We want a corded, tracked robot cleaner for in-ground pools, sold through pool dealers to owners who are tired of vacuuming by hand. It should scrub and vacuum the floor, walls and waterline by itself, in pools up to 6 x 12 m and 3 m deep, at 15 m/min or better. It needs to move at least 250 L/min of water, catch dust down to 10 micron and hold 1 kg of debris. It's a middle-priced product and we plan on 30,000 a year.

It runs on the poolside supply we already buy: 24 V DC, 3.5 A, 84 W. The owner stands that 3 m back from the water, about midway along a long side. One person carries the machine, so keep it under 11 kg dry without the cord, and inside 480 x 480 mm and 500 mm high with the handle up, or it won't go in the dealers' storage caddy. People will haul it out by the handle while it's full of water, so count on 250 N there. It lives in chlorinated water at up to 30 °C and dries in full sun. With the machine closed up, a child's finger (8.6 mm across) must not reach anything that spins fast.

Owners have to be able to clean out the dirt without tools. Cords get damaged, so a dealer must be able to change one without opening the sealed electrics. We have moulding, machining and presswork around us, and the usual suppliers for castings, extrusions, rubber, springs, sheet metal, motors and circuit boards.

**Design reasoning**

**What holds it on a wall**

The wall is the hard case. Only the pump's jet can press the machine against it. At 284 L/min (4.7 L/s) through an outlet of 2,250 mm², the water leaves at 2.1 m/s, which gives 4.7 x 2.1 = 10 N. So the machine must weigh very little in water. I aim for about 4 N, which needs a friction coefficient of 0.4 at the brushes. The other cases are a 250 N lift at the handle, 0.3 bar of outside pressure at 3 m, and a jammed drive.

**One drive motor, and a float that steers**

Two drive motors could steer by the tracks. But a second gear motor of 0.7 kg in the same sealed box adds 7 N in water and takes the machine to 11 N, more than the jet's whole thrust. It also needs another shaft seal. I use one motor on one track; the two brush rollers carry the drive across to the other track. The price is that the tracks can't steer. A hollow float in the handle turns the machine at the waterline instead. The handle locks square or at 7.5° to either side, to suit the pool.

**Water path and filter**

Water enters two windows in the bottom lid, lifts two flaps, fills a cartridge and leaves it through side panels. It then rises round the motor box to the outlet on top. Flat panels in the two openings, 275 x 152 mm each, would have 0.083 m², so water would cross them at 57 mm/s. Pleated packs give 0.33 m² each and bring that down to 7 mm/s. They are bought, rated at 5 micron.

The cartridge straddles the motor box, so both use the same height. Suction would also draw dirty water through any other hole. Drain flaps, the motor box's snout, a blind grommet, a blanking disc and hoods in the outlet cap shut the larger ones.

**Pump**

A 76 mm, 24 V motor hangs upright from the box lid. The impeller has three blades of 36 mm pitch and runs at 2,900 rpm with about 1.5 mm at the tips. I estimate 0.135 N m for the water and 0.02 for the seal, so 0.155 against 0.18 rated. An aluminium plate spreads the motor's 14 W of loss over the wetted lid. At 2 K/W that is 28 K above the water.

Twelve long and twelve short vanes above the impeller straighten the jet and guard the blades. The largest round bar that passes between them is about 7.6 mm.

With the cartridge out, a hand could come at the blades from below, through the 18 mm between the box lid and the throat. A ring of 28 ribs moulded on the lid leaves gaps of 7 mm there, too fine for a finger of 8.6. The water keeps some 3,100 mm², against 2,250 at the outlet. A push of 30 N on the tip of a rib gives 30 x 16.5 / 5.76 = 86 MPa at its root, and glass-filled PBT breaks at some 130. The root is drawn sharp, so it needs a fillet and a push test before release.

The upper vanes come off with the outlet, so that must not twist off by hand. The two screws of its ring are 19 mm long and reach into the notches of the twist lock, where they stop it after 13 of the 77° that free it. Screws of 9.5 mm would hold the ring, but end 2.5 mm above the shell.

**Drive**

The gear motor gives 2.7 N m at 110 rpm. At two thirds duty its pulley turns at 75 rpm. Through 15 and 18 teeth the rollers make 62.5 rpm, and on 92 mm brushes that is 18 m/min. Rated torque becomes 2.7 x 18/15 = 3.2 N m at the rollers, or 70 N at the brush tips. Running torque is about 1.25 N m by estimate. The current limit holds the peak to 3 N m, where the cross pin bears on the acetal pulley with 5 MPa.

A spring tensioner would add moving parts in grit. Instead the TPU track is moulded 14 mm (1.6 %) short and stretched on: 40 MPa x 81 mm² x 14/890 = 51 N. That keeps the return run taut up to about 2.5 N m. Idlers and rollers turn wet on acetal ball bearings with stainless balls.

**One sealed box**

Both motors and the board share a tub of glass-filled PBT, so there is one gasket and two shaft seals. The tallest flat wall spans 124 mm and is 4 mm thick; at 0.3 bar it sees about 0.5 x 0.03 x 124²/4² = 14 MPa. The lip seals are bought for 1 bar. A zinc bulkhead carries the gear motor. The stainless output shaft runs in a ball bearing directly behind its seal, and one core pin forms both seats, so they are concentric.

**Handle**

With 250 N at mid-grip and 381 mm between the pivots, the moment is 24 N m. The hollow grip, about 36 x 25 mm with 2.5 mm walls, then sees some 19 MPa. The bar is moulded in two halves, welded, and cemented into the arms so that it stays dry inside. Each arm turns on an acetal bush screwed to a pin in a slot of the side cover. A sprung slide locks the pin in one of three notches. Its springs are 316 stainless, as chlorinated water may pit 304.

**How the pieces are made**

At 30,000 a year, moulds pay for nearly every plastic piece.
- **Shell, frames, outlet, cartridge and lid:** ABS, with draft on the walls.
- **Side covers and handle:** ASA, which stands the sun.
- **Wheels, pivot pins and latches:** moulded acetal.
- **Brushes:** moulded TPE, buttoned through the roller tubes.
- **Constant sections:** roller tubes and edge strips are sawn from PVC extrusion.
- **Flat pieces:** drain flaps and gaskets are die cut, metal plates are blanked.
- **Shaft and gland plug:** turned.

The two side frames are one part, as are the two covers, so each pair needs one mould.

**Cord and wiring**

The 7 mm cord enters through the cover and a grommet, passes through a clamp that squeezes it to 5 mm, and plugs into the box through a threaded gland. Its plug is 8 mm across and the narrowest rigid hole on its way 8.4, so a finished cord can be changed from below with the box shut. Inside, the supply, pump and drive connectors have pitches of 3.96, 7.92 and 5.0 mm, so no lead fits another's header.

**Assembly and service**

1. Bond the shell to the frames.
2. Build the cord side with its cover, hook in the rollers, then build the drive side.
3. Raise the closed motor box from below and screw it to the frames.
4. Plug in, seal and clamp the cord.
5. Turn the outlet into its twist lock, screw in its ring, which locks it, and screw on the handle.
6. Push in the cartridge and latch the lid.

The owner slides two latches 9 mm, and the lid and cartridge drop out. Pump suction lifts the lid and unloads the latches, so friction can't hold them; a springy finger in each clicks it shut.

**Check against the brief**

- **Size:** met. 420 mm over the handle arms, 402 over the brushes, 445 high with the handle up.
- **Mass:** met, 9.6 kg without cord.
- **Speed:** 18 m/min by gearing; to be tested with the limit on the supply's current, which can slow the drive.
- **Flow:** 284 L/min by estimate, which leaves out the loss at the ribs below the impeller and the volts lost in the cord. Cores of 1.5 mm² would lose 3.5 x 0.39 = 1.4 V of the 24; their size must be set, and the flow tested with ribs and full cord.
- **Filter:** the medium is rated at 5 micron; leakage round the panels' edges is to be tested.
- **Floor with 1 kg of debris:** to be tested.
- **Walls and waterline:** to be tested nearly empty; the aim of 4 N in water leaves little room, as 0.1 kg too much adds 1 N. Flow lost at the ribs below the impeller weakens the jet too: at 250 L/min it presses with 4.17 x 1.85 = 7.7 N, and 4 N then needs a friction coefficient of 0.52. Missed with 1 kg of sand, which adds about 6 N in water; the machine then cleans the floor only. Some 0.7 L of foam would leave it 3 N heavy when full and 3 N light when empty, inside the 4 N that the brushes can hold on a wall; room for the foam, diving and grip on the floor must still be checked. Question to the buyer: may an empty machine float until its pump starts?
- **Pool size:** cord reach is met once the cord's length is set. The far corner is 8.5 m from the supply's side; with 3 m of depth and 3 m of setback that is 14.5 m, and the cord is to be ordered at 16.8 m, a length that isn't in the model yet. Coverage without track steering is to be tested.
- **Supply:** nothing to spare in normal running, at an estimated 2.5 A for the pump and 1 A for the drive; to be measured. Left alone, a drive that strains against a wall or jams could take it to as much as 5.2 A, which is 1.7 A over the limit. So the controller adds up what both motors draw and keeps the whole machine within 3.5 A, by cutting the drive's duty first and then the pump's. With the pump at 2.5 A, the drive gets 3.5 - 2.5 = 1 A; the speed and push this leaves for climbing have to be tested. Whether the supply rides through the moment before the limit acts is to be tested too.
- **Lift of 250 N:** the bar is at 19 MPa, and ASA yields at about 45; the arms' cemented joints, the cover and its screws are to be tested.
- **Depth of 3 m:** wall stress is low, at 14 MPa about a ninth of the PBT's strength; sealing is to be tested.
- **Pool water and sun:** to be tested. In water at 30 °C the pump motor's case comes to about 58 °C. The ABS shell, frames and outlet stand the sun less well than the ASA covers; unless a weathering test clears them, they must change to ASA too.
- **Finger:** met with the machine closed, as at most 7.6 mm passes the vanes, against 8.6. With the cartridge out, the ribs on the box lid keep fingers from the blades. The outlet takes a screwdriver to remove, and with it out a hand can get to the impeller. The supply must be off whenever either is out.
- **Cleaning without tools and changing the cord:** met.
- **Cost:** not costed; whether it suits a middle price has to be worked out before release.

One more weak spot remains. Between 2.5 and 3 N m the track's return run goes slack and might jump a cog, and sooner as the stretched TPU relaxes. This stays open: the tension left after long use in warm water has to be measured, and then the drive's current limit must come down to suit it, or the track be moulded shorter.

Open points, not yet in the model that follows:
- **Climbing with a full load:** release waits for the buyer's answer.
- **Ribs below the impeller:** a fillet at their roots, then the push test.
- **Cord:** its length of 16.8 m and the size of its cores.
- **Track:** its tension after long use, then the drive's current limit or the track's moulded length to suit.

design.py (build123d, millimetres) builds the pieces and their assembly, and ends with product, the parts list, where each made piece names the folder of its shop programs. Its other words: bodies: what moves as one, the first standing still; joins: how the copies of a body hold; joints: a tree, each at 0 in the pose drawn; stops: copies that meet at the end of a range; couples: gears, screws, belts and cables; followers: pushed along until they touch; rolls: how it runs on the floor; springs: their two ends; cables: drawn only; order: each copy with the way it comes from, and how far; show: about six seconds of the product at work; along: threaded on before the wire is fixed; limbs: a latch, tab or flap that bends as part of its piece; yearly: how many are made in a year; spec: the ratings, loads, sizes and flows of such a product; drives: what moves each axis; tools: tool points with their payload. Part 1 of 3:

FILE: design.py
"""Corded, tracked pool cleaner. x runs across, y along the travel, z up; the drive side is +x and the cord side -x."""

from functools import cache
from math import acos, asin, atan2, cos, degrees, hypot, pi, radians, sin, sqrt, tan

from build123d import *


DRAFT = 1  # degrees, on moulded walls
LOW_DRAFT = 0.6  # on ribs, bores and deep cores
WALL = 3

# Rollers and tracks
ROLLER_Y, ROLLER_Z = 155, 46
TRACK_X, TRACK_W, TRACK_T = 158, 27, 3  # inner edge, width, band
COGS, COG_PITCH, COG_W, COG_H = 84, 10.75, 5, 3.2  # the pitch as stretched
WHEEL_GRIP, IDLER_GRIP = 0.9, 1.8  # the track is moulded so far inside its toothed wheels and its idlers, and stretched on
LUG_L, LUG_W, LUG_H = 11, 24, 3.5  # one on every second cog
ROLLER_TEETH, PULLEY_TEETH = 18, 15
PULLEY_Z = 114
IDLER_Y, IDLER_Z, IDLER_D, IDLER_WEB = 55, 101, 50, 2.4
ROLLER_R, PULLEY_R = (teeth * COG_PITCH / (2 * pi) - TRACK_T / 2 for teeth in (ROLLER_TEETH, PULLEY_TEETH))  # under the band

# Body. An outline is the +y half of a side view, as corners (y, z, radius).
TOP_Z, FLOOR_Z = 273, 24
SKIRT_Y = 100  # lower wall
SHELL_OUTLINE = [(73, TOP_Z, 42), (132, 177, 29), (132, 101, 18), (SKIRT_Y, 90, 7), (SKIRT_Y, 0, 0)]
PLATE_OUTLINE = [(52, 250, 30), (114, 164, 29), (114, 101, 10), (SKIRT_Y - 1, 96, 7), (SKIRT_Y - 1, 0, 0)]
RIM_X, RIM_W, RIM_H = 112.5, 4.5, 6  # blue band: inner edge, width, height over the shell
SHELL_X = 114
PLATE_X = 151  # inner face of a side frame
PLATE_OUT = PLATE_X + WALL

# Handle
PIVOT_Z = 202
SKEW, SKEW_RANGE = -7.5, 10  # the diagonal that is set, and the slots' reach each way from the centre
FOLD = 106  # to either end
SLOT_R = 172  # the slots are arcs about the upright axis
CORD_Z, CORD_D = 172, 7
GROMMET_Z, GROMMET_HOLE, GROMMET_BORE, GROMMET_D = CORD_Z - 1, 12, 8, 16
PIN_STUB, PIN_HEAD_W, PIN_HEAD_H, PIN_HEAD_X = 10, 34, 20, (SLOT_R - 3.4, SLOT_R - 0.1)
NECK_W, NECK_H, NECK_X = 26, 12, (181, 184.5)  # the pin's flat neck ends at the first x, its boss and stop at the second
BUSH_D, BUSH_HEAD_D, BUSH_SPIGOT, BUSH_END, BUSH_SEAT = 14, 17.5, 8, 197, 189
LOCK_X, LOCK_TRAVEL = (PLATE_OUT + 0.3, 161), 7
LOCK_Y, LOCK_Z = 40, (183, 219)
SPRING_X, SPRING_Y, SPRING_Z, SPRING_D, SPRING_WIRE = 158, 24, 160, 7, 0.6

# Cover screws: y, z, and the x at which the frame meets the cover's boss
COVER_SCREWS = [(0, 40, 176), (76, 46, 174), (97, 118, 168), (62, 188, 160)]

# Bearings 6805, 6804 and 6902: bore x outside x width, and where their inner faces lie
IDLER_BEARING, IDLER_BEARING_X = (25, 37, 7), 168
PULLEY_BEARING, PULLEY_BEARING_X = (20, 32, 7), (PLATE_X, 184)
ROLLER_BEARING, ROLLER_BEARING_X = (15, 28, 7), 176
SHAFT_BEARING, SHAFT_BEARING_X = (12, 21, 5), 137  # 6801, in the motor box
LIP_X, SNOUT_D, DISC_T = (148, PLATE_X - 0.7), 28, 0.5  # the frame's lip behind the pulley is the socket for the motor box's snout
SLIP, GRIP = 0.1, 0.08  # on the diameter of a moulded seat; every bearing is also shut in between shoulders

# Motor box
BOX_L, BOX_W, BOX_Z, BOX_WALL = 236, 88, (88, 216), 4
FLANGE_L, FLANGE_W, FLANGE_T, BOX_LID_T = 260, 109, 4.5, 4
BOX_TOP = BOX_Z[1] + BOX_LID_T
MOUNT_X, MOUNT_Y = 124, 47

# Cartridge and lid
CART_X, CART_Y, CART_TOP, CART_DRAFT = 144, 92, 186, 0.55
GUIDE_Y, GUIDE_Z, GUIDE_PLAY = 84.6, (30, 62), 0.6  # the frames' ribs that guide the cartridge, and their ramps
KEEPER_X, KEEPER_Y, KEEPER_Z, KEEPER_WIRE = 150, 6.5, (13.3, 72), 2
KEEPER_BEND, KEEPER_HOOK, KEEPER_SCREW_Z = 2.5, 5.5, 60
PILOT = {2.9: 2.4, 3.5: 2.9, 4.2: 3.4}  # cored holes for thread-forming screws


def both(points):
    """Points (y, z) and their mirror images."""
    return [(s * y, z) for y, z in points for s in ((-1, 1) if y else (1,))]


def four(x, y):
    return [(a * x, b * y) for a in (1, -1) for b in (1, -1)]


def across(x):
    """A sketch plane square to x: its axes are y and z."""
    return Plane.YZ.offset(x)


def level(z):
    return Plane.XY.offset(z)


def facing(y):
    """A sketch plane square to y, looking to -y: its axes are x and z."""
    return Plane.XZ.offset(-y)


def rounded(corners):
    """A flat face through corners (u, v, radius)."""
    points, ends, edges = [Vector(u, v) for u, v, _ in corners], [], []
    for k, (point, (_, _, radius)) in enumerate(zip(points, corners)):
        back, on = (points[k - 1] - point).normalized(), (points[(k + 1) % len(points)] - point).normalized()
        half = acos(max(-1, back.dot(on))) / 2
        reach = radius / tan(half)
        ends.append((point + back * reach, point + (back + on).normalized() * radius * (1 / sin(half) - 1) if radius else None, point + on * reach))
    for (first, middle, last), after in zip(ends, ends[1:] + ends[:1]):
        if middle is not None:
            edges.append(Edge.make_three_point_arc(first, middle, last))
        edges.append(Edge.make_line(last, after[0]))
    face = Face(Wire(edges))
    return face if face.normal_at().Z > 0 else -face


def outline(half, out=0.0):
    """The whole side view of an outline, grown by out."""
    whole = rounded(half[::-1] + [(-y, z, r) for y, z, r in half])
    return Face(whole.outer_wire().offset_2d(out, kind=Kind.INTERSECTION)) if out else whole


def turned(points, axis=Axis.Z):
    """A solid of revolution: points are (radius, z) about z, or (radius, x) about x."""
    with BuildPart(mode=Mode.PRIVATE) as body:
        with BuildSketch(Plane.XZ if axis == Axis.Z else Plane.YX):
            Polygon(*points, align=None)
        revolve(axis=axis)
    return body.part


def lean(height, angle=LOW_DRAFT):
    """What a drafted wall gives way over its height."""
    return abs(height) * tan(radians(angle))


def posts(plane, places, d, height, mode=Mode.ADD, angle=LOW_DRAFT):
    """Round bosses or cored holes, d across on the plane and narrowing away from it; a negative angle widens them."""
    starts = [Plane(plane.from_local_coords((u, v, 0)), plane.x_dir, plane.z_dir * (1 if height > 0 else -1)) for u, v in places]
    add([Solid.make_cone(d / 2, d / 2 - lean(height, angle), abs(height), start) if angle else Solid.make_cylinder(d / 2, abs(height), start) for start in starts], mode=mode)


def pilots(plane, places, screw, depth):
    """Cored holes for thread-forming screws; they have their size 5 below the mouth."""
    posts(plane, places, PILOT[screw] + 2 * lean(5), depth, Mode.SUBTRACT)


def tapered(plane, u0, u1, v0, v1, height, angle=LOW_DRAFT, radius=0):
    """A block that stands on the plane and narrows away from it; radius rounds its upright corners."""
    (u0, u1), (v0, v1), ends = sorted((u0, u1)), sorted((v0, v1)), []
    for e, h in ((0, 0), (lean(height, angle), height)):
        r = max(radius - e, 0.3) if radius else 0
        ends.append(plane.offset(h) * rounded([(u0 + e, v0 + e, r), (u1 - e, v0 + e, r), (u1 - e, v1 - e, r), (u0 + e, v1 - e, r)]).outer_wire())
    return Solid.make_loft(ends, ruled=True)


def ribs(plane, boxes, height, mode=Mode.ADD, angle=LOW_DRAFT, radius=0):
    """Drafted ribs, blocks or pockets (u0, u1, v0, v1) that stand on the plane."""
    add([tapered(plane, *box, height, angle, radius) for box in boxes], mode=mode)


def sided(boxes):
    """Boxes (u0, u1, v0, v1) and their mirror images in u."""
    return [(s * u0, s * u1, v0, v1) for u0, u1, v0, v1 in boxes for s in (1, -1)]


def quartered(boxes):
    return [(u0, u1, s * v0, s * v1) for u0, u1, v0, v1 in sided(boxes) for s in (1, -1)]


def between(*sections):
    """A ruled solid through flat faces."""
    return Solid.make_loft([face.outer_wire() for face in sections], ruled=True)


def crop(x=(-400, 400), y=(-400, 400), z=(-400, 500)):
    return Solid.make_box(x[1] - x[0], y[1] - y[0], z[1] - z[0], Plane((x[0], y[0], z[0])))


def evenly(rows, count):
    """Rows at even steps on smooth curves through the given ones: a loft through uneven sections bulges."""
    steps = [max(abs(v - u) for u, v in zip(a, b)) for a, b in zip(rows, rows[1:])]
    rates = [[(v - u) / h for u, v in zip(a, b)] for a, b, h in zip(rows, rows[1:], steps)]
    slopes = [rates[0], *([2 * p * q / (p + q) if p * q > 0 else 0 for p, q in zip(a, b)] for a, b in zip(rates, rates[1:])), rates[-1]]
    out = []
    for i in range(count):
        s, k = i * sum(steps) / (count - 1), 0
        while k < len(steps) - 1 and s > steps[k]:
            s, k = s - steps[k], k + 1
        t, h = s / steps[k], steps[k]
        out.append([(1 + 2 * t) * (1 - t) ** 2 * a + t * (1 - t) ** 2 * h * p + t * t * (3 - 2 * t) * b + t * t * (t - 1) * h * q for a, b, p, q in zip(rows[k], rows[k + 1], slopes[k], slopes[k + 1])])
    return out


def skinned(runs):
    """One solid from several lofts, each of which starts on the last section of the one before."""
    faces = [face for run in runs for face in Shell.make_loft(run).faces()]
    return Solid(Shell([*faces, Face(runs[0][0]), Face(runs[-1][-1])])).fix()


# ---------------------------------------------------------------- side cover
COVER_X = RIM_X + RIM_W + 0.2  # its edge, against the blue band
COVER_TOP, COVER_WALL = TOP_Z + RIM_H, 3.6
FLANK_R = 350  # crown of the flank, seen from above
# Level sections of the dome: z, half length, crown x, corner radius, rise of the flank above z
BELLY = SHELL_OUTLINE[1][0] + RIM_H
DOME_FOOT = [(21.5, BELLY, 197, 22, 0), (26.5, BELLY, 201, 24, 0), (38, BELLY, 203.5, 26, 0)]
DOME_LOW = [DOME_FOOT[-1], (60, BELLY, 205, 26, 0), (90, BELLY, 204, 26, 3), (120, BELLY, 201, 26, 8), (151, BELLY, 195.3, 26, 14)]
DOME_MID = [(158, BELLY, 193.3, 44, 12), (168, BELLY, 192.2, 44, 9), (179, 136.6, 191.3, 44, 5), (189, 132, 190.3, 43, 1), (205, 122, 188, 40, -6), (228, 108.3, 185, 34, -18)]
DOME_HIGH = [(231, 106.4, 183.4, 40, -18), (255, 91.3, 176, 35, -9), (265, 84.2, 172, 32, -3.5), (273, 73.6, 168.5, 30, 0), (277.5, 62.4, 167, 28, 0), (COVER_TOP, 50, 166, 26, 0)]
# The shield round the handle slot: z, crown x, radius seen from above
SHIELD = [(140, 202.5, 900), (165, 194.6, 850), (200, 184, 700), (235, 173.5, 400), (257, 166, 260), (269, 160.5, 210), (276, 154.5, 185), (280.5, 143, 170)]
# Upright sections of a pod over a roller end: x, then eight points (y, z) from the top round the nose
POD = [(110, [(104, 152), (133, 122), (162, 92), (188, 52), (184, 20), (155, 9), (90, 11), (62, 90)]),
       (156, [(100, 132), (132, 112), (162, 86), (187, 51), (181, 22), (155, 13), (90, 17), (56, 76)]),
       (180, [(96, 102), (132, 101), (163, 82), (186, 50), (178, 25), (155, 15), (90, 21), (50, 58)]),
       (192, [(102, 78), (135, 85), (164, 73), (184, 48), (176, 26), (155, 17), (102, 25), (62, 47)])]
POD_OVAL = [(124, 60), (143, 67), (165, 63), (180, 46), (173, 28), (155, 20), (129, 28), (110, 45)]
POD_BLEND = 20
POD_FACE = Plane((204.5, 145, 68), z_dir=(1, 0.1, -0.165))
WHEEL_ARCH = [(COVER_X, 98, 9), (156, 96.5, 2), (156, 88, 2), (187.5, 87, 13)]  # corners (x, z, radius) of the stepped lower edge
RECESS_L, RECESS_H = 98, 30
FINGER_W, FINGER_Z = 28, (215, 260)


def dome_section(z, half, crown, corner, rise, fall=1):
    """Front wall, corner, crowned flank, corner and back wall; the section falls outward by the draft, or rises if it is an underside."""
    back, slope = COVER_X - 7, tan(radians(DRAFT))
    cy = half - corner - slope * (crown - corner - COVER_X)
    swing = atan2(cy, sqrt((FLANK_R - corner) ** 2 - cy ** 2))
    cx = crown - FLANK_R + (FLANK_R - corner) * cos(swing)
    middle = (swing + pi / 2) / 2
    half_plan = [(back, half + slope * 7, 0), (cx, cy + corner, 0), (cx + corner * cos(middle), cy + corner * sin(middle), rise / 4), (cx + corner * cos(swing), cy + corner * sin(swing), rise * 0.7)]
    a, b, c, d, tip, e, f, g, h = [(x, y, z + up - fall * slope * (x - COVER_X)) for x, y, up in [*half_plan, (crown, 0, rise), *[(x, -y, up) for x, y, up in half_plan[::-1]]]]
    return Wire([Edge.make_line(a, b), Edge.make_three_point_arc(b, c, d), Edge.make_three_point_arc(d, tip, e), Edge.make_three_point_arc(e, f, g), Edge.make_line(g, h), Edge.make_line(h, a)])


def inset(points, depth):
    """A run of points (u, v) moved to its left by depth."""
    moved = []
    for k, (u, v) in enumerate(points):
        (u0, v0), (u1, v1) = points[max(k - 1, 0)], points[min(k + 1, len(points) - 1)]
        run = hypot(u1 - u0, v1 - v0)
        moved.append((u - depth * (v1 - v0) / run, v + depth * (u1 - u0) / run))
    return moved


def dome(depth):
    foot = [(z + depth * down, half - depth, crown - depth * side, corner - depth, rise, -1) for (z, half, crown, corner, rise), down, side in zip(DOME_FOOT, (1, 0.6, 0), (0.5, 0.85, 1))]
    low = [(z - depth * (z > 150), half - depth, crown - depth, corner - depth, rise) for z, half, crown, corner, rise in DOME_LOW]
    side = inset([(half, z) for z, half, *_ in DOME_MID + DOME_HIGH], depth)
    side[0], side[-1] = (BELLY - depth, DOME_MID[0][0] - depth), (side[-1][0], COVER_TOP - depth)
    upper = [(z, half, crown - depth, corner - depth, rise) for (_, _, crown, corner, rise), (half, z) in zip(DOME_MID + DOME_HIGH, side)]
    foot, low, mid, high = ([dome_section(*row) for row in rows] for rows in (foot, evenly(low, 7), evenly(upper[:len(DOME_MID)], 9), evenly(upper[len(DOME_MID):], 11)))
    return skinned([foot[:-1] + low[:1], low, [low[-1], mid[0]], mid, [mid[-1], high[0]], high])  # the two steps are the gill and the shoulder's crease


def shield(depth):
    """What the shield takes off the dome."""
    sections = []
    for x, z, radius in evenly([(x, z, row[2] / 50) for (x, z), row in zip(inset([(x, z) for z, x, _ in SHIELD], depth), SHIELD)], 20):
        radius *= 50
        edge = x - radius + sqrt(radius ** 2 - 115 ** 2)
        a, b = (edge, 115, z), (edge, -115, z)
        sections.append(Wire([Edge.make_three_point_arc(a, (x, 0, z), b), *Wire.make_polygon([b, (230, -115, z), (230, 115, z), a], close=False).edges()]))
    return Solid.make_loft(sections)


def pod(depth):
    face = POD_FACE.offset(-depth)
    rings = [[Vector(x, y, z) for y, z in ring] for x, ring in POD]
    rings.append([POD_FACE.intersect(Axis((0, y, z), (1, 0, 0))) for y, z in POD_OVAL])
    rows = []
    for k, ring in enumerate(rings):
        points = []
        for i, point in enumerate(ring):
            inward = (ring[(i + 1) % 8] - ring[i - 1]).cross(rings[min(k + 1, 4)][i] - rings[max(k - 1, 0)][i]).normalized() * depth
            points.append(point + inward)
        if k == 0:
            points = [Vector(POD[0][0] - depth, p.Y, p.Z) for p in points]
        if k == 4:
            points = [p.project_to_plane(face) for p in points]
        rows.append([c for p in points for c in p])
    return Solid.make_loft([Wire([Edge.make_spline([Vector(row[i:i + 3]) for i in range(0, 24, 3)], periodic=True, parameters=list(range(9)))]) for row in evenly(rows, 12)])


@cache
def cover_form(depth=0):
    """The cover as one solid, depth below its outer face."""
    body, rear = dome(depth).cut(shield(depth)), pod(depth)
    pods = rear, rear.mirror(Plane.XZ)
    form = body.fuse(*pods)
    seams = [edge for edge in new_edges(body, *pods, combined=form) if edge.center().Z > 50 and edge.center().X > COVER_X]
    return form.fillet(POD_BLEND + depth, seams)


def wheel_arch():
    """What lies inside the cover's stepped lower edge, and behind its rim."""
    return extrude(Plane.XZ * rounded([(90, 300, 0), (COVER_X, 300, 0), *WHEEL_ARCH, (WHEEL_ARCH[-1][0], 0, 0), (90, 0, 0)]), 250, both=True)


def stadium(x, length, height, z=PIVOT_Z):
    with BuildSketch(mode=Mode.PRIVATE) as slot:
        SlotOverall(length, height)
    return across(x) * Pos(0, z) * slot.face()


def arch(x, grow):
    r = FINGER_W / 2 + grow
    return across(x) * rounded([(-r - 2, FINGER_Z[0] - grow, 0), (r + 2, FINGER_Z[0] - grow, 0), (r - 1, FINGER_Z[1] + grow, r - 1), (1 - r, FINGER_Z[1] + grow, r - 1)])


CONE_X, CONE_R = (179, 186), (7, 5.2)  # inner flare of the cord's way
SLOT_END = (SLOT_R + WALL) * sin(radians(SKEW_RANGE) + asin((NECK_W / 2 + 0.02) / (SLOT_R + WALL)))


def drum(r):
    """A cylinder about the upright axis, at the height of the handle's slots."""
    return Solid.make_cylinder(r, 100, level(PIVOT_Z - 50))


@cache
def make_side_cover():
    far = 210
    with BuildPart() as works:  # everything that stands on the inner face
        for y, z, x in COVER_SCREWS:
            posts(across(x), both([(y, z)]), 8.4, far - x, angle=-LOW_DRAFT)
            pilots(across(x), both([(y, z)]), 4.2, far - x)
        collars = across(IDLER_BEARING_X + IDLER_BEARING[2] + 0.2)  # take the ends of the frame's idler posts
        posts(collars, both([(IDLER_Y, IDLER_Z)]), IDLER_BEARING[0] + 4, 34, angle=-LOW_DRAFT)
        posts(collars, both([(IDLER_Y, IDLER_Z)]), IDLER_BEARING[0] + 0.4, 34, Mode.SUBTRACT)
        posts(across(PULLEY_BEARING_X[1]), [(0, PULLEY_Z)], PULLEY_BEARING[1] + 4.4, 25, angle=-LOW_DRAFT)
        stub = ROLLER_BEARING[0] / 2 - SLIP / 2
        seat = ROLLER_BEARING_X + ROLLER_BEARING[2] + 0.2
        with Locations(*[(0, y, z) for y, z in both([(ROLLER_Y, ROLLER_Z)])]):  # axle stubs of the rollers
            add(turned([(0, seat - 9), (stub - 1.3, seat - 9), (stub, seat - 6.6), (stub, seat), (stub + 1.6, seat), (stub + 1.9, far), (0, far)], Axis.X))
        add(Pos(0, 0, CORD_Z) * turned([(0, CONE_X[0]), (9, CONE_X[0]), (9.1, 186.8), (11.2, 188.8), (11.4, 200), (0, 200)], Axis.X))
        add(between(stadium(160, RECESS_L + 4.6, RECESS_H + 4.6), stadium(200, RECESS_L + 6, RECESS_H + 6)) - drum(SLOT_R))
        add(between(arch(LOCK_X[1] + 0.3, 2.3), arch(200, 3.2)))
        # Over its whole travel these upright ribs keep the lock slide's rim on the frame, as the walls of the finger recess keep its runners
        ribs(across(LOCK_X[1] + 0.3), sided([(LOCK_Y - 2, LOCK_Y, LOCK_Z[0] - LOCK_TRAVEL - 2, PIVOT_Z - PIN_HEAD_H / 2 - 1)]), far - LOCK_X[1], angle=-LOW_DRAFT)
    with BuildPart() as holes:
        add(Pos(0, 0, PULLEY_Z) * turned([(0, 183), ((r := PULLEY_BEARING[1] / 2 + SLIP / 2) + 0.5, 183), (r + 0.5, 184), (r, 184.6), (r, 191.2), (r - 1.6, 191.2), (r - 1.7, 198.5), (0, 198.5)], Axis.X))
        posts(across(170), both([(ROLLER_Y, ROLLER_Z)]), 10.4, 27.5)
        add(Pos(0, 0, CORD_Z) * turned([(0, CONE_X[0]), *zip(CONE_R, CONE_X), (5.3, 188.5), (8.5, 190.5), (10, 200), (0, 200)], Axis.X))
        add(between(stadium(160, RECESS_L - 1.5, RECESS_H - 1.5), stadium(200, RECESS_L, RECESS_H)) - drum(SLOT_R + WALL))
        ribs(across(163), [(-SLOT_END, SLOT_END, PIVOT_Z - NECK_H / 2 - 0.2, PIVOT_Z + NECK_H / 2 + 0.2)], 15, angle=0, radius=1.5)
        add(between(arch(150, -0.3), arch(200, 0.6)))
    with BuildPart() as cover:
        add(cover_form())
        add(cover_form(COVER_WALL).cut(*works.solids()), mode=Mode.SUBTRACT)
        add(wheel_arch().cut(*works.solids()), mode=Mode.SUBTRACT)
        add(holes.solids(), mode=Mode.SUBTRACT)
    return cover.part


# ---------------------------------------------------------------- shell and frames
SHELL_BOTTOM = FLOOR_Z + 2
SHELL_WALL = (4.2, 3.1)  # in the middle and at the ends, for the cores' draft
THROAT_D, THROAT_WALL, THROAT_Z = 78, 2.5, (238, 281)
BAYONET_R, BAYONET_W, BAYONET_TURN = 47.5, 22, 77
LUG_AT = 180 - BAYONET_TURN  # the lugs go in on the x axis, and stop on the y axis
LUG_T, DETENT_AT, DETENT_D = 3, (BAYONET_R - 2, 9), 3.4
BAYONET_Z = TOP_Z - SHELL_WALL[0] - LUG_T - 0.2  # underside of the lugs
FLAP_X, FLAP_Z, FLAP_T, FLAP_R = 103, (34, 79), 1.5, 2
PEG_Z, PEG_PITCH, PEG_D, PEG_HOLE = 73, 31, 3, 3.3
BATTEN_W, BATTEN_T = 11, 2
PEGS = [(k * PEG_PITCH, PEG_Z) for k in range(-3, 4)]
BADGE, BADGE_T, BADGE_Z, BADGE_NOTCH = 33, 1, 217, 4


@cache
def make_shell():
    with BuildPart() as shell:
        extrude(across(0) * outline(SHELL_OUTLINE), SHELL_X, both=True)
        add(between(*[across(x) * outline(SHELL_OUTLINE, -SHELL_WALL[x != 0]) for x in (-SHELL_X, 0, SHELL_X)]), mode=Mode.SUBTRACT)
        add(crop(z=(-10, SHELL_BOTTOM)), mode=Mode.SUBTRACT)
        with BuildSketch(level(TOP_Z)):  # outlet, with the notches of its twist lock which also bleed the air, and two holes for its detents
            Circle(THROAT_D / 2 + THROAT_WALL + 0.4)
            Rectangle(2 * BAYONET_R + 2, BAYONET_W + 1.5)
            with PolarLocations(0, 2, LUG_AT), Locations(DETENT_AT):
                Circle(DETENT_D / 2)
        extrude(amount=-6, mode=Mode.SUBTRACT)
        with PolarLocations(0, 2):  # each lug stops on the end of a rib
            add(tapered(across(0), BAYONET_R - 3, BAYONET_R - 0.4, BAYONET_Z, TOP_Z - 3, 14))
        for side in (1, -1):
            wall = facing(side * SKIRT_Y)
            ribs(wall, [(-FLAP_X, FLAP_X, FLAP_Z[1] + 1, FLAP_Z[1] + 4)], -side * 8, angle=DRAFT)  # lip over the drain flap
            posts(wall, PEGS, PEG_D, -side * (FLAP_T + BATTEN_T + 0.5), angle=0)
            ribs(wall, [(x + 3, x + PEG_PITCH - 3, 42, 64) for x, _ in PEGS[:-1]], side * 6, Mode.SUBTRACT, angle=2, radius=3)  # drain windows
    return shell.part


@cache
def make_side_frame():
    wall = across(PLATE_OUT)
    with BuildPart() as frame:
        add(between(across(RIM_X + RIM_W - 1) * outline(SHELL_OUTLINE), wall * outline(PLATE_OUTLINE)))
        add(between(across(RIM_X) * outline(SHELL_OUTLINE, RIM_H), across(RIM_X + RIM_W) * outline(SHELL_OUTLINE, RIM_H - 0.1)))
        add(between(*[across(x) * rounded([(-SKIRT_Y - RIM_H + 0.2, FLOOR_Z - 1, 0), (SKIRT_Y + RIM_H - 0.2, FLOOR_Z - 1, 0), (SKIRT_Y + RIM_H - 0.2, z, 0), (-SKIRT_Y - RIM_H + 0.2, z, 0)])
                      for x, z in ((RIM_X + 1, FLOOR_Z + 3.2), (PLATE_OUT + 3, FLOOR_Z + 2.6))]) & tapered(level(FLOOR_Z), 0, PLATE_OUT + 3, -SKIRT_Y - RIM_H + 0.3, SKIRT_Y + RIM_H - 0.3, 5, 2, 8))  # bottom flange
        add(between(across(SHELL_X) * outline(SHELL_OUTLINE, -2.4), across(PLATE_X) * outline(PLATE_OUTLINE, -WALL)), mode=Mode.SUBTRACT)
        extrude(across(SHELL_X) * outline(SHELL_OUTLINE, 0.1), 3, dir=(-1, 0, 0), mode=Mode.SUBTRACT)  # socket for the shell's end
        add(crop(z=(-20, FLOOR_Z)), mode=Mode.SUBTRACT)
        for y, z, x in COVER_SCREWS:  # towers that sink the cover's screws
            posts(wall, both([(y, z)]), 17, x - PLATE_OUT, angle=DRAFT)
            posts(across(PLATE_X), both([(y, z)]), 11.6, x - PLATE_OUT, Mode.SUBTRACT, DRAFT)
            posts(across(x), both([(y, z)]), 4.6, -WALL, Mode.SUBTRACT, 0)
        r, seat = IDLER_BEARING[0] / 2 - SLIP / 2, IDLER_BEARING_X
        ribs(wall, sided([(IDLER_Y - 1, IDLER_Y + 1, IDLER_Z - 20, IDLER_Z + 20), (IDLER_Y - 20, IDLER_Y + 20, IDLER_Z - 1, IDLER_Z + 1)]), seat - IDLER_WEB - 0.5 - PLATE_OUT)  # keep the idlers on their bearings
        with Locations(*[(0, y, z) for y, z in both([(IDLER_Y, IDLER_Z)])]):  # idler posts
            add(turned([(0, PLATE_OUT), (r + 2.1, PLATE_OUT), (r + 1.9, seat), (r, seat), (r, seat + 7), (r - 0.1, seat + 11), (r - 0.9, seat + 12), (0, seat + 12)], Axis.X))
            add(turned([(0, PLATE_X), (r - 0.8, PLATE_X), (r - 1, seat - 3), (r - 2.8, seat - 2), (r - 3, seat + 9.5), (0, seat + 9.5)], Axis.X), mode=Mode.SUBTRACT)
        r, end = PULLEY_BEARING[1] / 2 + SLIP / 2, PLATE_X + PULLEY_BEARING[2]
        with Locations((0, 0, PULLEY_Z)):  # seat of the pulley's inner bearing
            (mouth, floor), socket = LIP_X, SNOUT_D / 2 + 0.1
            add(turned([(0, mouth), (r + 2.2, mouth), (r + 2.3, PLATE_X + 1), (r + 2.2, end), (0, end)], Axis.X))
            add(turned([(0, mouth), (socket + 0.6, mouth), (socket, mouth + 0.6), (socket, floor), (r, floor), (r, end - 0.5), (r + 0.5, end), (0, end)], Axis.X), mode=Mode.SUBTRACT)
        low, high = LOCK_Z[0] - LOCK_TRAVEL, LOCK_Z[1]
        ribs(wall, sided([(LOCK_Y + 0.3, LOCK_Y + 2.5, low - 2.2, high + 2.2), (LOCK_Y - 7, LOCK_Y + 1, high + 0.02, high + 2.2), (LOCK_Y - 7, LOCK_Y + 1, low - 2.2, low - 0.02)]), 7)  # guides and stops of the lock slide
        gap = SPRING_D / 2 + 0.3
        ribs(wall, sided([(SPRING_Y - gap - 2, SPRING_Y + gap + 2, SPRING_Z - 2.4, SPRING_Z), (SPRING_Y - gap - 2, SPRING_Y - gap, SPRING_Z - 1, SPRING_Z + 8), (SPRING_Y + gap, SPRING_Y + gap + 2, SPRING_Z - 1, SPRING_Z + 8)]), 9)  # spring seats
        posts(wall, [(0, GROMMET_Z)], GROMMET_HOLE, -WALL, Mode.SUBTRACT, 0)
        posts(wall, [(0, KEEPER_SCREW_Z)], 8, 9)
        pilots(across(PLATE_X), [(0, KEEPER_SCREW_Z)], 3.5, 12)
        sill, bend = KEEPER_Z[1] - KEEPER_WIRE / 2, KEEPER_BEND - KEEPER_WIRE / 2  # the keeper's hooks lie on the sills of these holes
        eye = Face(Wire.make_polygon([(PLATE_X, sill - bend), (PLATE_X + bend, sill), (PLATE_OUT, sill), (PLATE_OUT, sill + KEEPER_WIRE + 0.4), (PLATE_X, sill + KEEPER_WIRE + 0.4)]))
        for y in (KEEPER_Y, -KEEPER_Y):
            extrude(facing(y) * eye, KEEPER_WIRE / 2 + 0.3, both=True, mode=Mode.SUBTRACT)
        ribs(across(PLATE_X), sided([(72, 86, CART_TOP, CART_TOP + 2.6), (78, 80.2, CART_TOP + 1, CART_TOP + 12)]), -15)  # the cartridge bears on these
        foot, knee = GUIDE_Z
        ramp = [(PLATE_X + 1, foot, 0), (PLATE_X, foot, 0), *[(CART_X + GUIDE_PLAY - lean(z - FLOOR_Z, CART_DRAFT), z, r) for z, r in ((knee, 20), (CART_TOP + 2, 0))], (PLATE_X + 1, CART_TOP + 2, 0)]
        for y in (GUIDE_Y, -GUIDE_Y):  # and these centre it on its way in
            add(tapered(across(PLATE_X), y - 1.1, y + 1.1, foot - 1, CART_TOP + 1, -10) & extrude(facing(y) * rounded(ramp), 3, both=True, mode=Mode.PRIVATE))
        for y in (MOUNT_Y, -MOUNT_Y):  # brackets of the motor box
            add(between(*[across(x) * rounded([(y - w, BOX_TOP, 0), (y + w, BOX_TOP, 0), (y + w, BOX_TOP + h, 1), (y - w, BOX_TOP + h, 1)]) for x, w, h in ((MOUNT_X - 4.6, 4.6, 17.8), (PLATE_X + 1, 5, 18.3))]))
            ribs(wall, [(y - 2.7, y + 2.7, BOX_TOP + 2.4, BOX_TOP + 15.8)], MOUNT_X + 4.6 - PLATE_OUT, Mode.SUBTRACT)
            pilots(level(BOX_TOP), [(MOUNT_X, y)], 4.2, 15.4)
    return frame.part


def make_blanking_disc():
    """Shuts the frame's socket on the side that has no shaft, so that the pump draws no water through the idler's bearing."""
    with BuildPart() as disc:
        with BuildSketch():
            Circle(PULLEY_BEARING[1] / 2)
        extrude(amount=DISC_T)
    return disc.part


STRIP_L = 2 * RIM_X - 0.6


def make_edge_strip():
    with BuildPart() as strip:
        with BuildSketch(across(0)):
            Polygon(*edge_profile(), align=None)
        extrude(amount=STRIP_L / 2, both=True)
    return strip.part


def edge_profile():
    inner, outer = SKIRT_Y - SHELL_WALL[0] - 0.05, SKIRT_Y + 0.05
    return [(inner - 1.5, FLOOR_Z), (SKIRT_Y + RIM_H - 0.5, FLOOR_Z), (SKIRT_Y + RIM_H - 0.5, SHELL_BOTTOM), (outer + 1.6, SHELL_BOTTOM), (outer + 1.6, FLOOR_Z + 8), (outer, FLOOR_Z + 8),
            (outer, SHELL_BOTTOM), (inner, SHELL_BOTTOM), (inner, FLOOR_Z + 8), (inner - 1.5, FLOOR_Z + 8)]


def make_drain_flap():
    with BuildPart() as flap:
        with BuildSketch():
            with Locations((0, sum(FLAP_Z) / 2)):
                RectangleRounded(2 * FLAP_X, FLAP_Z[1] - FLAP_Z[0], FLAP_R)
            with Locations(*PEGS):
                Circle(PEG_HOLE / 2, mode=Mode.SUBTRACT)
        extrude(amount=FLAP_T)
    return flap.part


def make_flap_batten():
    """Cemented on the shell's pegs, it holds a drain flap and is the line about which the flap bends."""
    with BuildPart() as batten:
        with BuildSketch():
            with Locations((0, PEG_Z)):
                RectangleRounded(2 * FLAP_X, BATTEN_W, FLAP_R)
            with Locations(*PEGS):
                Circle(PEG_HOLE / 2, mode=Mode.SUBTRACT)
        extrude(amount=BATTEN_T)
    return batten.part


def make_badge_plate():
    with BuildPart() as plate:
        with BuildSketch():
            RectangleRounded(BADGE, BADGE, 1)
            with Locations((0, -BADGE / 2)):
                Circle(BADGE_NOTCH / 2, mode=Mode.SUBTRACT)
        extrude(amount=BADGE_T)
    return plate.part


# ---------------------------------------------------------------- outlet
CAP_L, CAP_W, CAP_R, CAP_TOP, CAP_EDGE_Z, CAP_WALL = 152, 112, 19, 298, 287, 2.5
CAP_TUCK = (1.7, 4.5)  # the skirt turns in by so much over this height
MOUTH = (52, 44.5)  # half axes
CAP_POCKET = [(46, 30, 1.5), (55.5, 17.5, 1.5), (69, 21, 1.5), (68, 40, 4), (57, 43, 1.5)]
CAP_SLOTS = (-10, 0, 10)
RING_D, RING_TOP, RING_SCREW_X = 54, 296, 46.5
RING_Z = THROAT_Z[1] + 2
VANES, SHORT_VANE_R = 12, 22  # a short vane stands between two long ones: no gap passes a child's finger of 8.6


def cap_form(depth):
    with BuildPart(mode=Mode.PRIVATE) as form:
        add(tapered(level(TOP_Z - depth), depth - CAP_L / 2, CAP_L / 2 - depth, depth - CAP_W / 2, CAP_W / 2 - depth, 30, 3, CAP_R - depth))
        top, edge = CAP_TOP - depth, CAP_EDGE_Z - 2 - depth * 1.15
        extrude(Plane.XZ * rounded([(-80, 260, 0), (80, 260, 0), (80, edge, 0), (51, top, 45), (-51, top, 45), (-80, edge, 0)]), CAP_W, both=True, mode=Mode.INTERSECT)
        roof = [face for face in form.faces() if face.normal_at().Z > 0.5]
        fillet([edge for face in roof for edge in face.edges() if sum(edge in other.edges() for other in roof) == 1], 5 - depth)
    return form.part


def cap_well(grow, floor):
    return between(*[level(z) * Face(Wire.make_ellipse(MOUTH[0] + grow - lean(CAP_TOP - z, 2), MOUTH[1] + grow - lean(CAP_TOP - z, 1))) for z in (floor, CAP_TOP + 1)])


@cache
def make_outlet_cap():
    pockets = [rounded([(a * x, b * y, r) for x, y, r in CAP_POCKET]) for a, b in four(1, 1)]
    r = THROAT_D / 2
    with BuildPart() as cap:
        add(cap_form(0))
        chamfer(cap.edges().group_by(Axis.Z)[0], *CAP_TUCK, reference=cap.faces().sort_by(Axis.Z)[0])
        add(cap_form(CAP_WALL).cut(cap_well(CAP_WALL, THROAT_Z[1] - 0.5)), mode=Mode.SUBTRACT)
        add(cap_well(0, RING_Z), mode=Mode.SUBTRACT)
        posts(level(THROAT_Z[1]), [(0, 0)], THROAT_D + 2 * THROAT_WALL + 4.8, TOP_Z - THROAT_Z[1])  # socket for the throat
        floor, half = level(THROAT_Z[1]), BAYONET_W / 2 + 1.2
        hood = tapered(floor, r, BAYONET_R + 3.6, -half - 1.9, half + 1.9, TOP_Z - THROAT_Z[1], radius=2.5) - tapered(floor, 0, BAYONET_R + 1.6, -half, half, TOP_Z - THROAT_Z[1], -LOW_DRAFT)
        with PolarLocations(0, 2):  # hoods shut the shell's notches against the pump's suction, but for a bleed hole for the air
            add(hood - crop((BAYONET_R, CAP_L), (6, 9), (TOP_Z, TOP_Z + 2)))
        posts(floor, both([(RING_SCREW_X, 0)]), 6.6, TOP_Z - THROAT_Z[1])
        add(turned([(0, TOP_Z), (r + THROAT_WALL + 0.6, TOP_Z), (r + THROAT_WALL + 0.1, TOP_Z + 0.6), (r + THROAT_WALL, THROAT_Z[1]), (r, THROAT_Z[1]), (r, RING_Z), (0, RING_Z)]), mode=Mode.SUBTRACT)
        pilots(level(RING_Z), both([(RING_SCREW_X, 0)]), 2.9, TOP_Z - RING_Z - 0.5)  # right through: the screws' tips stand in the shell's notches and lock the outlet
        for pocket in pockets:
            extrude(level(CAP_EDGE_Z - 4) * pocket, 16, dir=(0, 0, 1), mode=Mode.SUBTRACT)
        ribs(level(CAP_TOP), sided([(57, 70, y - 2.2, y + 2.2) for y in CAP_SLOTS]), -15, Mode.SUBTRACT, 2, 1.8)
    return cap.part


@cache
def make_throat():
    r, (low, high) = THROAT_D / 2, THROAT_Z
    under, half = BAYONET_Z + LUG_T, BAYONET_W / 2
    with BuildPart() as throat:
        add(turned([(r + 1.2, low), (r + THROAT_WALL - 0.3, low), (r + THROAT_WALL + 0.1, BAYONET_Z), (r + THROAT_WALL - 0.05, high - 0.5), (r + THROAT_WALL - 0.5, high), (r - 0.1, high), (r - 0.3, BAYONET_Z), (r + 0.1, low + 2)]))
        for first, turn in ((6, 0), (SHORT_VANE_R, 180 / VANES)):
            with PolarLocations(0, VANES, turn):  # vanes take the swirl out of the jet, and guard the impeller
                add(between(*[level(z) * rounded([(first + 0.9 - t, -t, 0), (r + 0.5, -t, 0), (r + 0.5, t, 0), (first + 0.9 - t, t, 0)]) for z, t in ((under - 7, 0.75), (BAYONET_Z, 0.9), (high, 0.7))]))
        add(turned([(4.7, under - 7), (7, under - 7), (7.1, BAYONET_Z), (6.9, high), (0, high), (0, high - 2), (4.4, high - 2)]))
        nose = [(u, 0.1 - u * tan(radians(LUG_AT - 90)), 0) for u in (r + 0.6, BAYONET_R)]
        with PolarLocations(0, 2, LUG_AT):  # lugs of the twist lock, each trailing a springy finger with a detent of 35 degrees
            add(Solid.extrude(level(BAYONET_Z) * rounded([*nose, (BAYONET_R, 8 - half, 0), (r + 0.6, 8 - half, 0)]), (0, 0, LUG_T)))
            add(crop((BAYONET_R - 4, BAYONET_R), (8 - half, half), (BAYONET_Z, BAYONET_Z + 1.8)))
            add(Pos(*DETENT_AT) * turned([(0, BAYONET_Z + 1), (DETENT_D / 2 + 0.2, BAYONET_Z + 1), (DETENT_D / 2 + 0.2, under), (DETENT_D / 2 - 1.1, under + 0.9), (0, under + 0.9)]))
    return throat.part


def make_outlet_ring():
    """The knurled ring in the mouth, on a plate that leaves the throat open at both sides."""
    r, top = RING_D / 2, RING_Z + 2
    with BuildSketch() as windows:  # two more ways for the jet, between the ring and the screws
        Circle(THROAT_D / 2)
        Circle(r + 2.5, mode=Mode.SUBTRACT)
        Rectangle(THROAT_D + 2, RING_D - 10, mode=Mode.INTERSECT)
        fillet(windows.vertices(), 1)
    with BuildPart() as ring:
        with BuildSketch(level(RING_Z)):
            Ellipse(MOUTH[0] - 1.2, MOUTH[1] - 1.2)
            Rectangle(2 * MOUTH[0], RING_D + 4, mode=Mode.INTERSECT)
            with Locations(*both([(RING_SCREW_X, 0)])):
                Circle(1.6, mode=Mode.SUBTRACT)
            Circle(19, mode=Mode.SUBTRACT)
            add(windows.sketch, mode=Mode.SUBTRACT)
        extrude(amount=2)
        add(turned([(r - 2.3, top), (r, top), (r - 0.2, RING_TOP), (r - 2.1, RING_TOP)]))
        add(turned([(19, top), (21, top), (20.9, RING_TOP - 5), (19.1, RING_TOP - 5)]))
        posts(level(top), [((r - 0.3) * cos(k * pi / 10), (r - 0.3) * sin(k * pi / 10)) for k in range(20)], 2.6, RING_TOP - top - 1.5, angle=DRAFT)
    return ring.part


# ---------------------------------------------------------------- handle, about its pivot axis
BAR_X, BAR_WALL = 172, 2.5
FLOAT_R, FLOAT_Z = 53, 190  # the float's end is a half round over this height
# Sections of the bar: x, half width, height of its seam, rise above the seam, drop below it
FLOAT_ROWS = [(62, 35, 196, 32, 10), (80, 42, 195, 40, 10.5), (105, 49, 193.6, 47.5, 9.5), (130, 52.5, 192.3, 50.7, 8), (BAR_X, FLOAT_R, FLOAT_Z, FLOAT_R, 5.5)]
GRIP_ROWS = [(0, 18, 204, 17, 8), (30, 19, 204, 17.5, 8.5), (54, 22, 204, 19.5, 11)]
ARM_CAP = [(0, 1), (0.25, 0.985), (0.55, 0.9), (0.82, 0.68), (0.96, 0.36), (1, 0)]  # its outline: share of the depth, share of the radius
ARM_X = 205

# Sections of an arm: z, half width, x of its edges, x of its crown
ARM_ROWS = [(0, 11.5, 193, 204.5), (40, 16, 195, 208.5), (90, 26, 194.5, 210), (140, 38, 187, 208), (FLOAT_Z + 1, FLOAT_R - 0.6, BAR_X, 204)]
ARM_SECTIONS, HUB_D = 13, 24


def seam_z(x):
    """Height of the bar's seam: level along the grip, falling along the shoulder and the float."""
    (x0, _, z0, *_), (x1, _, z1, *_) = GRIP_ROWS[-1], FLOAT_ROWS[0]
    x = abs(x)
    return z0 if x <= x0 else z0 + (z1 - z0) * (x - x0) / (x1 - x0) if x <= x1 else z1 + (FLOAT_Z - z1) * (x - x1) / (BAR_X - x1)


def bar_section(x, half, height, side, past, sunk):
    """A half oval that leans in from the seam; side is 1 above it and -1 below. A room reaches past the seam."""
    z = seam_z(x) - side * sunk
    points = [(x, half * cos(t) * (1 - 0.012 * sin(t)), z + side * (height + sunk) * sin(t)) for t in (k * pi / 10 for k in range(11))]
    oval = Edge.make_spline(points, parameters=list(range(11)), tangents=[(0, -0.03 * half * pi / 10, side * height * pi / 10), (0, -0.03 * half * pi / 10, -side * height * pi / 10)], scale=False)
    skirt = [(x, s * (half + 0.1), z - side * past) for s in (-1, 1)] if past else []
    return Wire([oval, *Wire.make_polygon([points[-1], *skirt, points[0]], close=False).edges()])


@cache
def bar_form(side, depth=0):
    """The upper or lower half of the bar as a solid, depth below its outer face."""
    pick = lambda rows: [(x, half - depth, (rise if side > 0 else drop) - depth) for x, half, _, rise, drop in rows]
    grip, bulb = pick(GRIP_ROWS), pick(FLOAT_ROWS)
    grip[-1], bulb[0] = ((row[0] + depth * 0.8, *row[1:]) for row in (grip[-1], bulb[0]))
    if side < 0:  # the grip's floor keeps its wall where the seam falls into the shoulder
        x, half, drop = grip[-1]
        grip[-1] = (x, half, drop - seam_z(0) + seam_z(x))
    grip, bulb = evenly([(-x, *rest) for x, *rest in grip[:0:-1]] + grip, 9), evenly(bulb, 9)
    left, grip, right = ([bar_section(*row, side, 4 * bool(depth), 0.4 * bool(depth)) for row in rows] for rows in ([(-x, *rest) for x, *rest in bulb[::-1]], grip, bulb))
    return skinned([left, [left[-1], grip[0]], grip, [grip[-1], right[0]], right])


def bar_length(side, short):
    """Limits a half of the bar to its length less short, with draft from the seam."""
    return tapered(level(FLOAT_Z - side * 20), short - BAR_X - lean(20), BAR_X - short + lean(20), -70, 70, side * 90)


@cache
def make_upper_bar():
    r = FLOAT_R - BAR_WALL - 0.1
    with BuildPart() as bar:
        add(bar_form(1))
        add(bar_form(1, BAR_WALL) & bar_length(1, BAR_WALL - 0.3), mode=Mode.SUBTRACT)
        with PolarLocations(0, 2):  # lips that go into the arms
            add((Pos(0, 0, FLOAT_Z) * turned([(r - 2.2, BAR_X - 1), (r, BAR_X - 1), (r, BAR_X), (r - 1, BAR_X + 7), (r - 2.6, BAR_X + 7), (r - 2.7, BAR_X)], Axis.X)) & crop(z=(FLOAT_Z + 0.4, 300)))
    return bar.part


@cache
def make_lower_bar():
    with BuildPart() as tongues:  # stand inside the upper half, to locate it for welding
        for x in (-150, -90, 90, 150):
            half = next(row[1] for row in evenly(FLOAT_ROWS, 110) if row[0] >= abs(x) - 4) - BAR_WALL - 0.5
            ribs(level(seam_z(x) - 12), [(x - 0.9, x + 0.9, -half, half)], 15)
    with BuildPart() as bar:
        add(bar_form(-1) & bar_length(-1, 0.02))
        add(bar_form(-1, BAR_WALL) & bar_length(-1, BAR_WALL), mode=Mode.SUBTRACT)
        add(tongues.part & (bar_form(-1, BAR_WALL / 2) + crop(z=(FLOAT_Z + 0.5, 230))))
    return bar.part


def arm_section(z, half, edge, crown, past):
    points = [(edge - past + (crown - edge + past) * a, half * b, z) for a, b in ARM_CAP]
    points += [(x, -y, z) for x, y, z in points[-2::-1]]
    return Wire([Edge.make_spline(points, parameters=list(range(len(points)))), Edge.make_line(points[-1], points[0])])


@cache
def arm_form(depth=0):
    rows = [(z, half - depth * 1.1, edge, crown - depth) for z, half, edge, crown in evenly(ARM_ROWS, ARM_SECTIONS)]
    return Solid.make_loft([arm_section(*row, depth / 2) for row in rows])


@cache
def cap_of_arm(depth=0):
    with BuildPart() as cap:
        with BuildSketch(level(FLOAT_Z)):
            with BuildLine():
                curve = [(BAR_X + (ARM_X - depth - BAR_X) * a, (FLOAT_R - depth) * b) for a, b in ARM_CAP]
                Spline(*curve, tangents=[(1, -0.03), (0, -1)])
                Polyline(curve[-1], (BAR_X, 0), curve[0])
            make_face()
        revolve(axis=Axis((0, 0, FLOAT_Z), (1, 0, 0)), revolution_arc=180)
    return cap.part


@cache
def make_handle_arm():
    start, r, well = NECK_X[1] + 0.3, BUSH_D / 2 + 0.2, BUSH_HEAD_D / 2 + 0.3
    # The stop beside the pin's boss: each flank lies flat on the pin's neck at one end of the fold
    apex, flank = NECK_H / 2 / sin(radians(FOLD)), Vector(HUB_D, 0).rotate(Axis.Z, 180 - FOLD)
    stop = between(*[across(x) * Pos(apex + lean(start - x), 0) * rounded([(0, 0, 0), (flank.X, -flank.Y, 0), (flank.X, flank.Y, 0)]) for x in (start, NECK_X[0] + 0.3)])
    with BuildPart() as hub:
        add(turned([(0, start), (HUB_D / 2 - 0.3, start), (HUB_D / 2, ARM_ROWS[0][2]), (HUB_D / 2 - 0.2, ARM_X), (0, ARM_X)], Axis.X))
        fillet(hub.edges().group_by(Axis.X)[-1], 2.2)
        add(stop & crop(y=(NECK_H / 2 + 0.4, HUB_D)) & Solid.make_cone(HUB_D / 2 - 0.3, HUB_D / 2 - 0.4, 5, Plane((start, 0, 0), z_dir=(-1, 0, 0))))
    with BuildPart() as arm:
        add([arm_form(), cap_of_arm() & tapered(across(BAR_X - 2), -60, 60, FLOAT_Z + 0.02, 260, 40, DRAFT)])
        add(cap_of_arm(BAR_WALL) & tapered(across(BAR_X - 2), -60, 60, FLOAT_Z + 0.05, 260, 40), mode=Mode.SUBTRACT)
        boss = Solid.make_cone(HUB_D / 2 + 0.05, HUB_D / 2 + 0.4, 25, across(ARM_ROWS[0][2] - 3))
        add((arm_form(BAR_WALL) & tapered(across(BAR_X - 2), -60, 60, 5, FLOAT_Z - 2, 42)) - boss, mode=Mode.SUBTRACT)  # leaves a shelf, which closes the cap
        add(hub.part)
        # The lower bar's end is cemented on this land, which joins the cap's rim at both ends: the seam is watertight all round
        ribs(across(BAR_X + 3), [(1 - FLOAT_R, FLOAT_R - 1, FLOAT_Z - 2, FLOAT_Z + 0.05 + lean(5))], -3)
        ribs(across(BAR_X), [(-3.5, 3.5, FLOAT_Z - 3, FLOAT_Z + 1)], 0.1, Mode.SUBTRACT)  # takes the scar of the bar's gate; the cement fills it
        add(turned([(0, start - 0.5), (r - 0.1, start - 0.5), (r + 0.03, BUSH_END - 0.7), (r + 0.5, BUSH_END - 0.2), (well, BUSH_END - 0.2), (well + 0.15, ARM_X + 2), (0, ARM_X + 2)], Axis.X), mode=Mode.SUBTRACT)
    return arm.part


def make_pivot_pin():
    """Its stub sits in the lock slide and its head rides behind the slot. Its flat neck can't turn in the slot, so it takes the screw's torque, and stops the arm's fold."""
    (back, head), (short, end), start, w, h = PIN_HEAD_X, NECK_X, SPRING_X, NECK_W / 2, NECK_H / 2
    pilot, socket = PILOT[4.2] / 2, BUSH_SPIGOT / 2 + 0.05
    with BuildPart() as pin:
        ribs(across(back), [(-w - 0.09, w + 0.09, -h - 0.09, h + 0.09)], end - back, radius=1.5)
        add(crop((short, end), (0, w + 1)), mode=Mode.SUBTRACT)  # only one wing is long
        ribs(across(end), [(2.2 - w, w - 2.2, 2 - h, h - 2)], head - end, Mode.SUBTRACT, radius=1)
        posts(across(head), [(0, 0)], NECK_H - 0.4, end - head)
        add(tapered(across(back), -PIN_HEAD_W / 2, PIN_HEAD_W / 2, -PIN_HEAD_H / 2, PIN_HEAD_H / 2, 4, radius=3) & Pos(0, 0, -PIVOT_Z) * drum(head))  # curved as the slot's wall is
        add(turned([(0, start), (PIN_STUB / 2 - 0.5, start), (PIN_STUB / 2 - 0.05, start + 0.5), (PIN_STUB / 2 + 0.05, back), (0, back)], Axis.X))
        add(turned([(0, start), (2.6, start), (2.4, back - 4), (pilot - lean(11), back - 3), (pilot + lean(5), short), (socket, short), (socket + 0.03, end - 0.3), (socket + 0.3, end), (0, end)], Axis.X), mode=Mode.SUBTRACT)
    return pin.part


def make_pivot_bush():
    """The arm turns on it. It goes in from outside and is screwed on to the pin; with both bushes out, the handle lifts off whole."""
    r, spigot, head, face = BUSH_D / 2, BUSH_SPIGOT / 2, BUSH_HEAD_D / 2, NECK_X[1]
    with BuildPart() as bush:
        add(turned([(2.3, face - 3), (spigot - 0.5, face - 3), (spigot - 0.03, face - 2.5), (spigot, face), (r - 0.6, face), (r - 0.13, face + 0.5), (r, BUSH_END), (head, BUSH_END), (head - 0.05, BUSH_END + 2.4),
                    (4.5, BUSH_END + 2.4), (4.35, BUSH_SEAT), (2.2, BUSH_SEAT)], Axis.X))
    return bush.part


NOTCH_Y, WAY_Y = (160 * tan(radians(abs(angle))) for angle in (SKEW, SKEW_RANGE))
RUNNER_Y, NECK_TOP = (14.5, 17.3), LOCK_Z[1] + 17
NOTCH_W = PIN_STUB + 1.2


@cache
def make_lock_slide():
    (back, front), (low, high), mid = LOCK_X, LOCK_Z, across(SPRING_X)
    with BuildSketch() as window:  # the pin's way when the slide is down, and its three notches
        with Locations((0, PIVOT_Z + LOCK_TRAVEL)):
            RectangleRounded(2 * WAY_Y + NOTCH_W, PIN_STUB + 0.8, 2)
        with Locations(*both([(NOTCH_Y, PIVOT_Z + 2), (0, PIVOT_Z + 2)])):
            RectangleRounded(NOTCH_W, PIN_STUB + 4.4, 4)
    with BuildPart() as slide:
        for reach in (front, back):
            add(tapered(mid, -LOCK_Y, LOCK_Y, low, high, reach - SPRING_X, DRAFT))
            ribs(mid, sided([(*RUNNER_Y, high - 1, NECK_TOP)]), reach - SPRING_X, angle=DRAFT)  # runners, level with both faces
        ribs(across(front), [(2.2 - LOCK_Y, LOCK_Y - 2.2, low + 5.5, PIVOT_Z - 7.5)], SPRING_X + 1.5 - front, Mode.SUBTRACT, 2)
        ribs(across(back), [(2.2 - LOCK_Y, LOCK_Y - 2.2, low + 2.2, high - 2.2)], SPRING_X - 1.5 - back, Mode.SUBTRACT, 2)
        ribs(across(SPRING_X - 1.5), [(-RUNNER_Y[0] - 1, RUNNER_Y[0] + 1, high - 1, NECK_TOP), *sided([(SPRING_Y - 2, SPRING_Y + 2, low - 5, low + 1)])], 3, angle=0)  # neck, and pegs for the springs
        add(between(*[across(x) * rounded([(-w, high + under, 0), (w, high + under, 0), (w, high + top, 2), (-w, high + top, 2)]) for x, w, under, top in ((SPRING_X + 1, 11, 13, 17), (172, 10.5, 13.3, 16))]))  # finger pad
        extrude(across(back) * window.face(), 8, dir=(1, 0, 0), mode=Mode.SUBTRACT)
        posts(across(back), [(0, GROMMET_Z + LOCK_TRAVEL)], GROMMET_D + 0.8, 8, Mode.SUBTRACT, 0)  # clears the cord's grommet
    return slide.part


def make_lock_spring():
    with BuildPart() as spring:
        add(turned([(SPRING_D / 2 - SPRING_WIRE, 0), (SPRING_D / 2, 0), (SPRING_D / 2, LOCK_Z[0] - SPRING_Z), (SPRING_D / 2 - SPRING_WIRE, LOCK_Z[0] - SPRING_Z)]))
    return spring.part


# ---------------------------------------------------------------- tracks, pulleys and rollers
TRACK_OUT = TRACK_X + TRACK_W
TUBE_D, TUBE_WALL = 55, 3
SPIGOT_D, BRUSH_BORE = TUBE_D - 2 * TUBE_WALL - 0.6, TUBE_D - 0.3  # the brush is drawn tight round the tube
END_FLANGE_D, END_X = 65, TRACK_X - 3  # a roller end's flange, and its inner face
END_SCREW_X = END_X - 3.4
FLOOD_R, FLOOD_D = 19, 3.5
BRUSH_L, BRUSH_BASE, FINS, FIN_LENGTHS, STUDS, STUD_R = 296, 1.9, 14, 11, 22, 43.5
BUTTONS_X = [((k + 0.5) / FIN_LENGTHS - 0.5) * BRUSH_L for k in range(FIN_LENGTHS)]
SEAM_TURN, SEAM_W, SEAM_GAP = 11.5 * 360 / FINS, 9.2, 1  # where the mat's edges meet, from the bottom; how far their tabs interlock
POST_D, POST_HEAD_D, POST_HOLE = 3.8, 5.2, 4
CROSS_PIN_D, CROSS_PIN_L, CROSS_PIN_X = 5, 26, 157
SHAFT_D = 12
PULLEY_FLANGE_R, PULLEY_FLANGE_X = PULLEY_R + 4.5, TRACK_X - 2.8
LUG_MIDDLE = TRACK_W - 0.5 - LUG_W / 2


@cache
def track_runs():
    """The arcs of the band's middle line, from the top of the loop forward: (centre, radius, start angle, sweep); straights join them."""
    back, top, end = IDLER_GRIP - IDLER_D / 2 - LUG_H - TRACK_T / 2, *(r + TRACK_T / 2 - WHEEL_GRIP for r in (PULLEY_R, ROLLER_R))
    wheels = [((0, PULLEY_Z), top), ((-IDLER_Y, IDLER_Z), back), ((-ROLLER_Y, ROLLER_Z), end), ((ROLLER_Y, ROLLER_Z), end), ((IDLER_Y, IDLER_Z), back)]
    leave = []  # direction of the band's outward normal on each straight
    for ((y0, z0), r0), ((y1, z1), r1) in zip(wheels, wheels[1:] + wheels[:1]):
        leave.append(atan2(z1 - z0, y1 - y0) - acos((r0 - r1) / hypot(y1 - y0, z1 - z0)))
    return [(centre, r, leave[k - 1], (leave[k] - leave[k - 1]) % (2 * pi) - (2 * pi if r < 0 else 0)) for k, (centre, r) in enumerate(wheels)]


def on_wheel(run, share, out=0):
    (y, z), r, start, sweep = run
    return Vector(y + (r + out) * cos(start + share * sweep), z + (r + out) * sin(start + share * sweep))


def track_line(out=0):
    runs, edges = track_runs(), []
    for run, after in zip(runs, runs[1:] + runs[:1]):
        edges += [Edge.make_three_point_arc(*[on_wheel(run, share, out) for share in (0, 0.5, 1)]), Edge.make_line(on_wheel(run, 1, out), on_wheel(after, 0, out))]
    return edges


@cache
def cog_places():
    """Each cog's place (y, z) on the middle line, and the angle of the outward normal there."""
    edges = track_line()
    whole = sum(edge.length for edge in edges)
    places = []
    for k in range(COGS):
        s = (edges[0].length / 2 + k * whole / COGS) % whole
        for edge in edges:
            if s <= edge.length:
                break
            s -= edge.length
        point, way = edge.position_at(s / edge.length), edge.tangent_at(s / edge.length)
        places.append((point.X, point.Y, degrees(atan2(-way.X, way.Y))))
    return places


def roller_phase(y):
    """The turn about x that puts a groove of the roller at y under a cog, and a fin of its brush on the floor."""
    first, fin = max(cog_places(), key=lambda cog: cog[0] * y)[2], 360 / FINS
    return min((first % (360 / ROLLER_TEETH) + k * 360 / ROLLER_TEETH for k in range(-4, 5)), key=lambda turn: abs((turn + fin / 2) % fin - fin / 2))
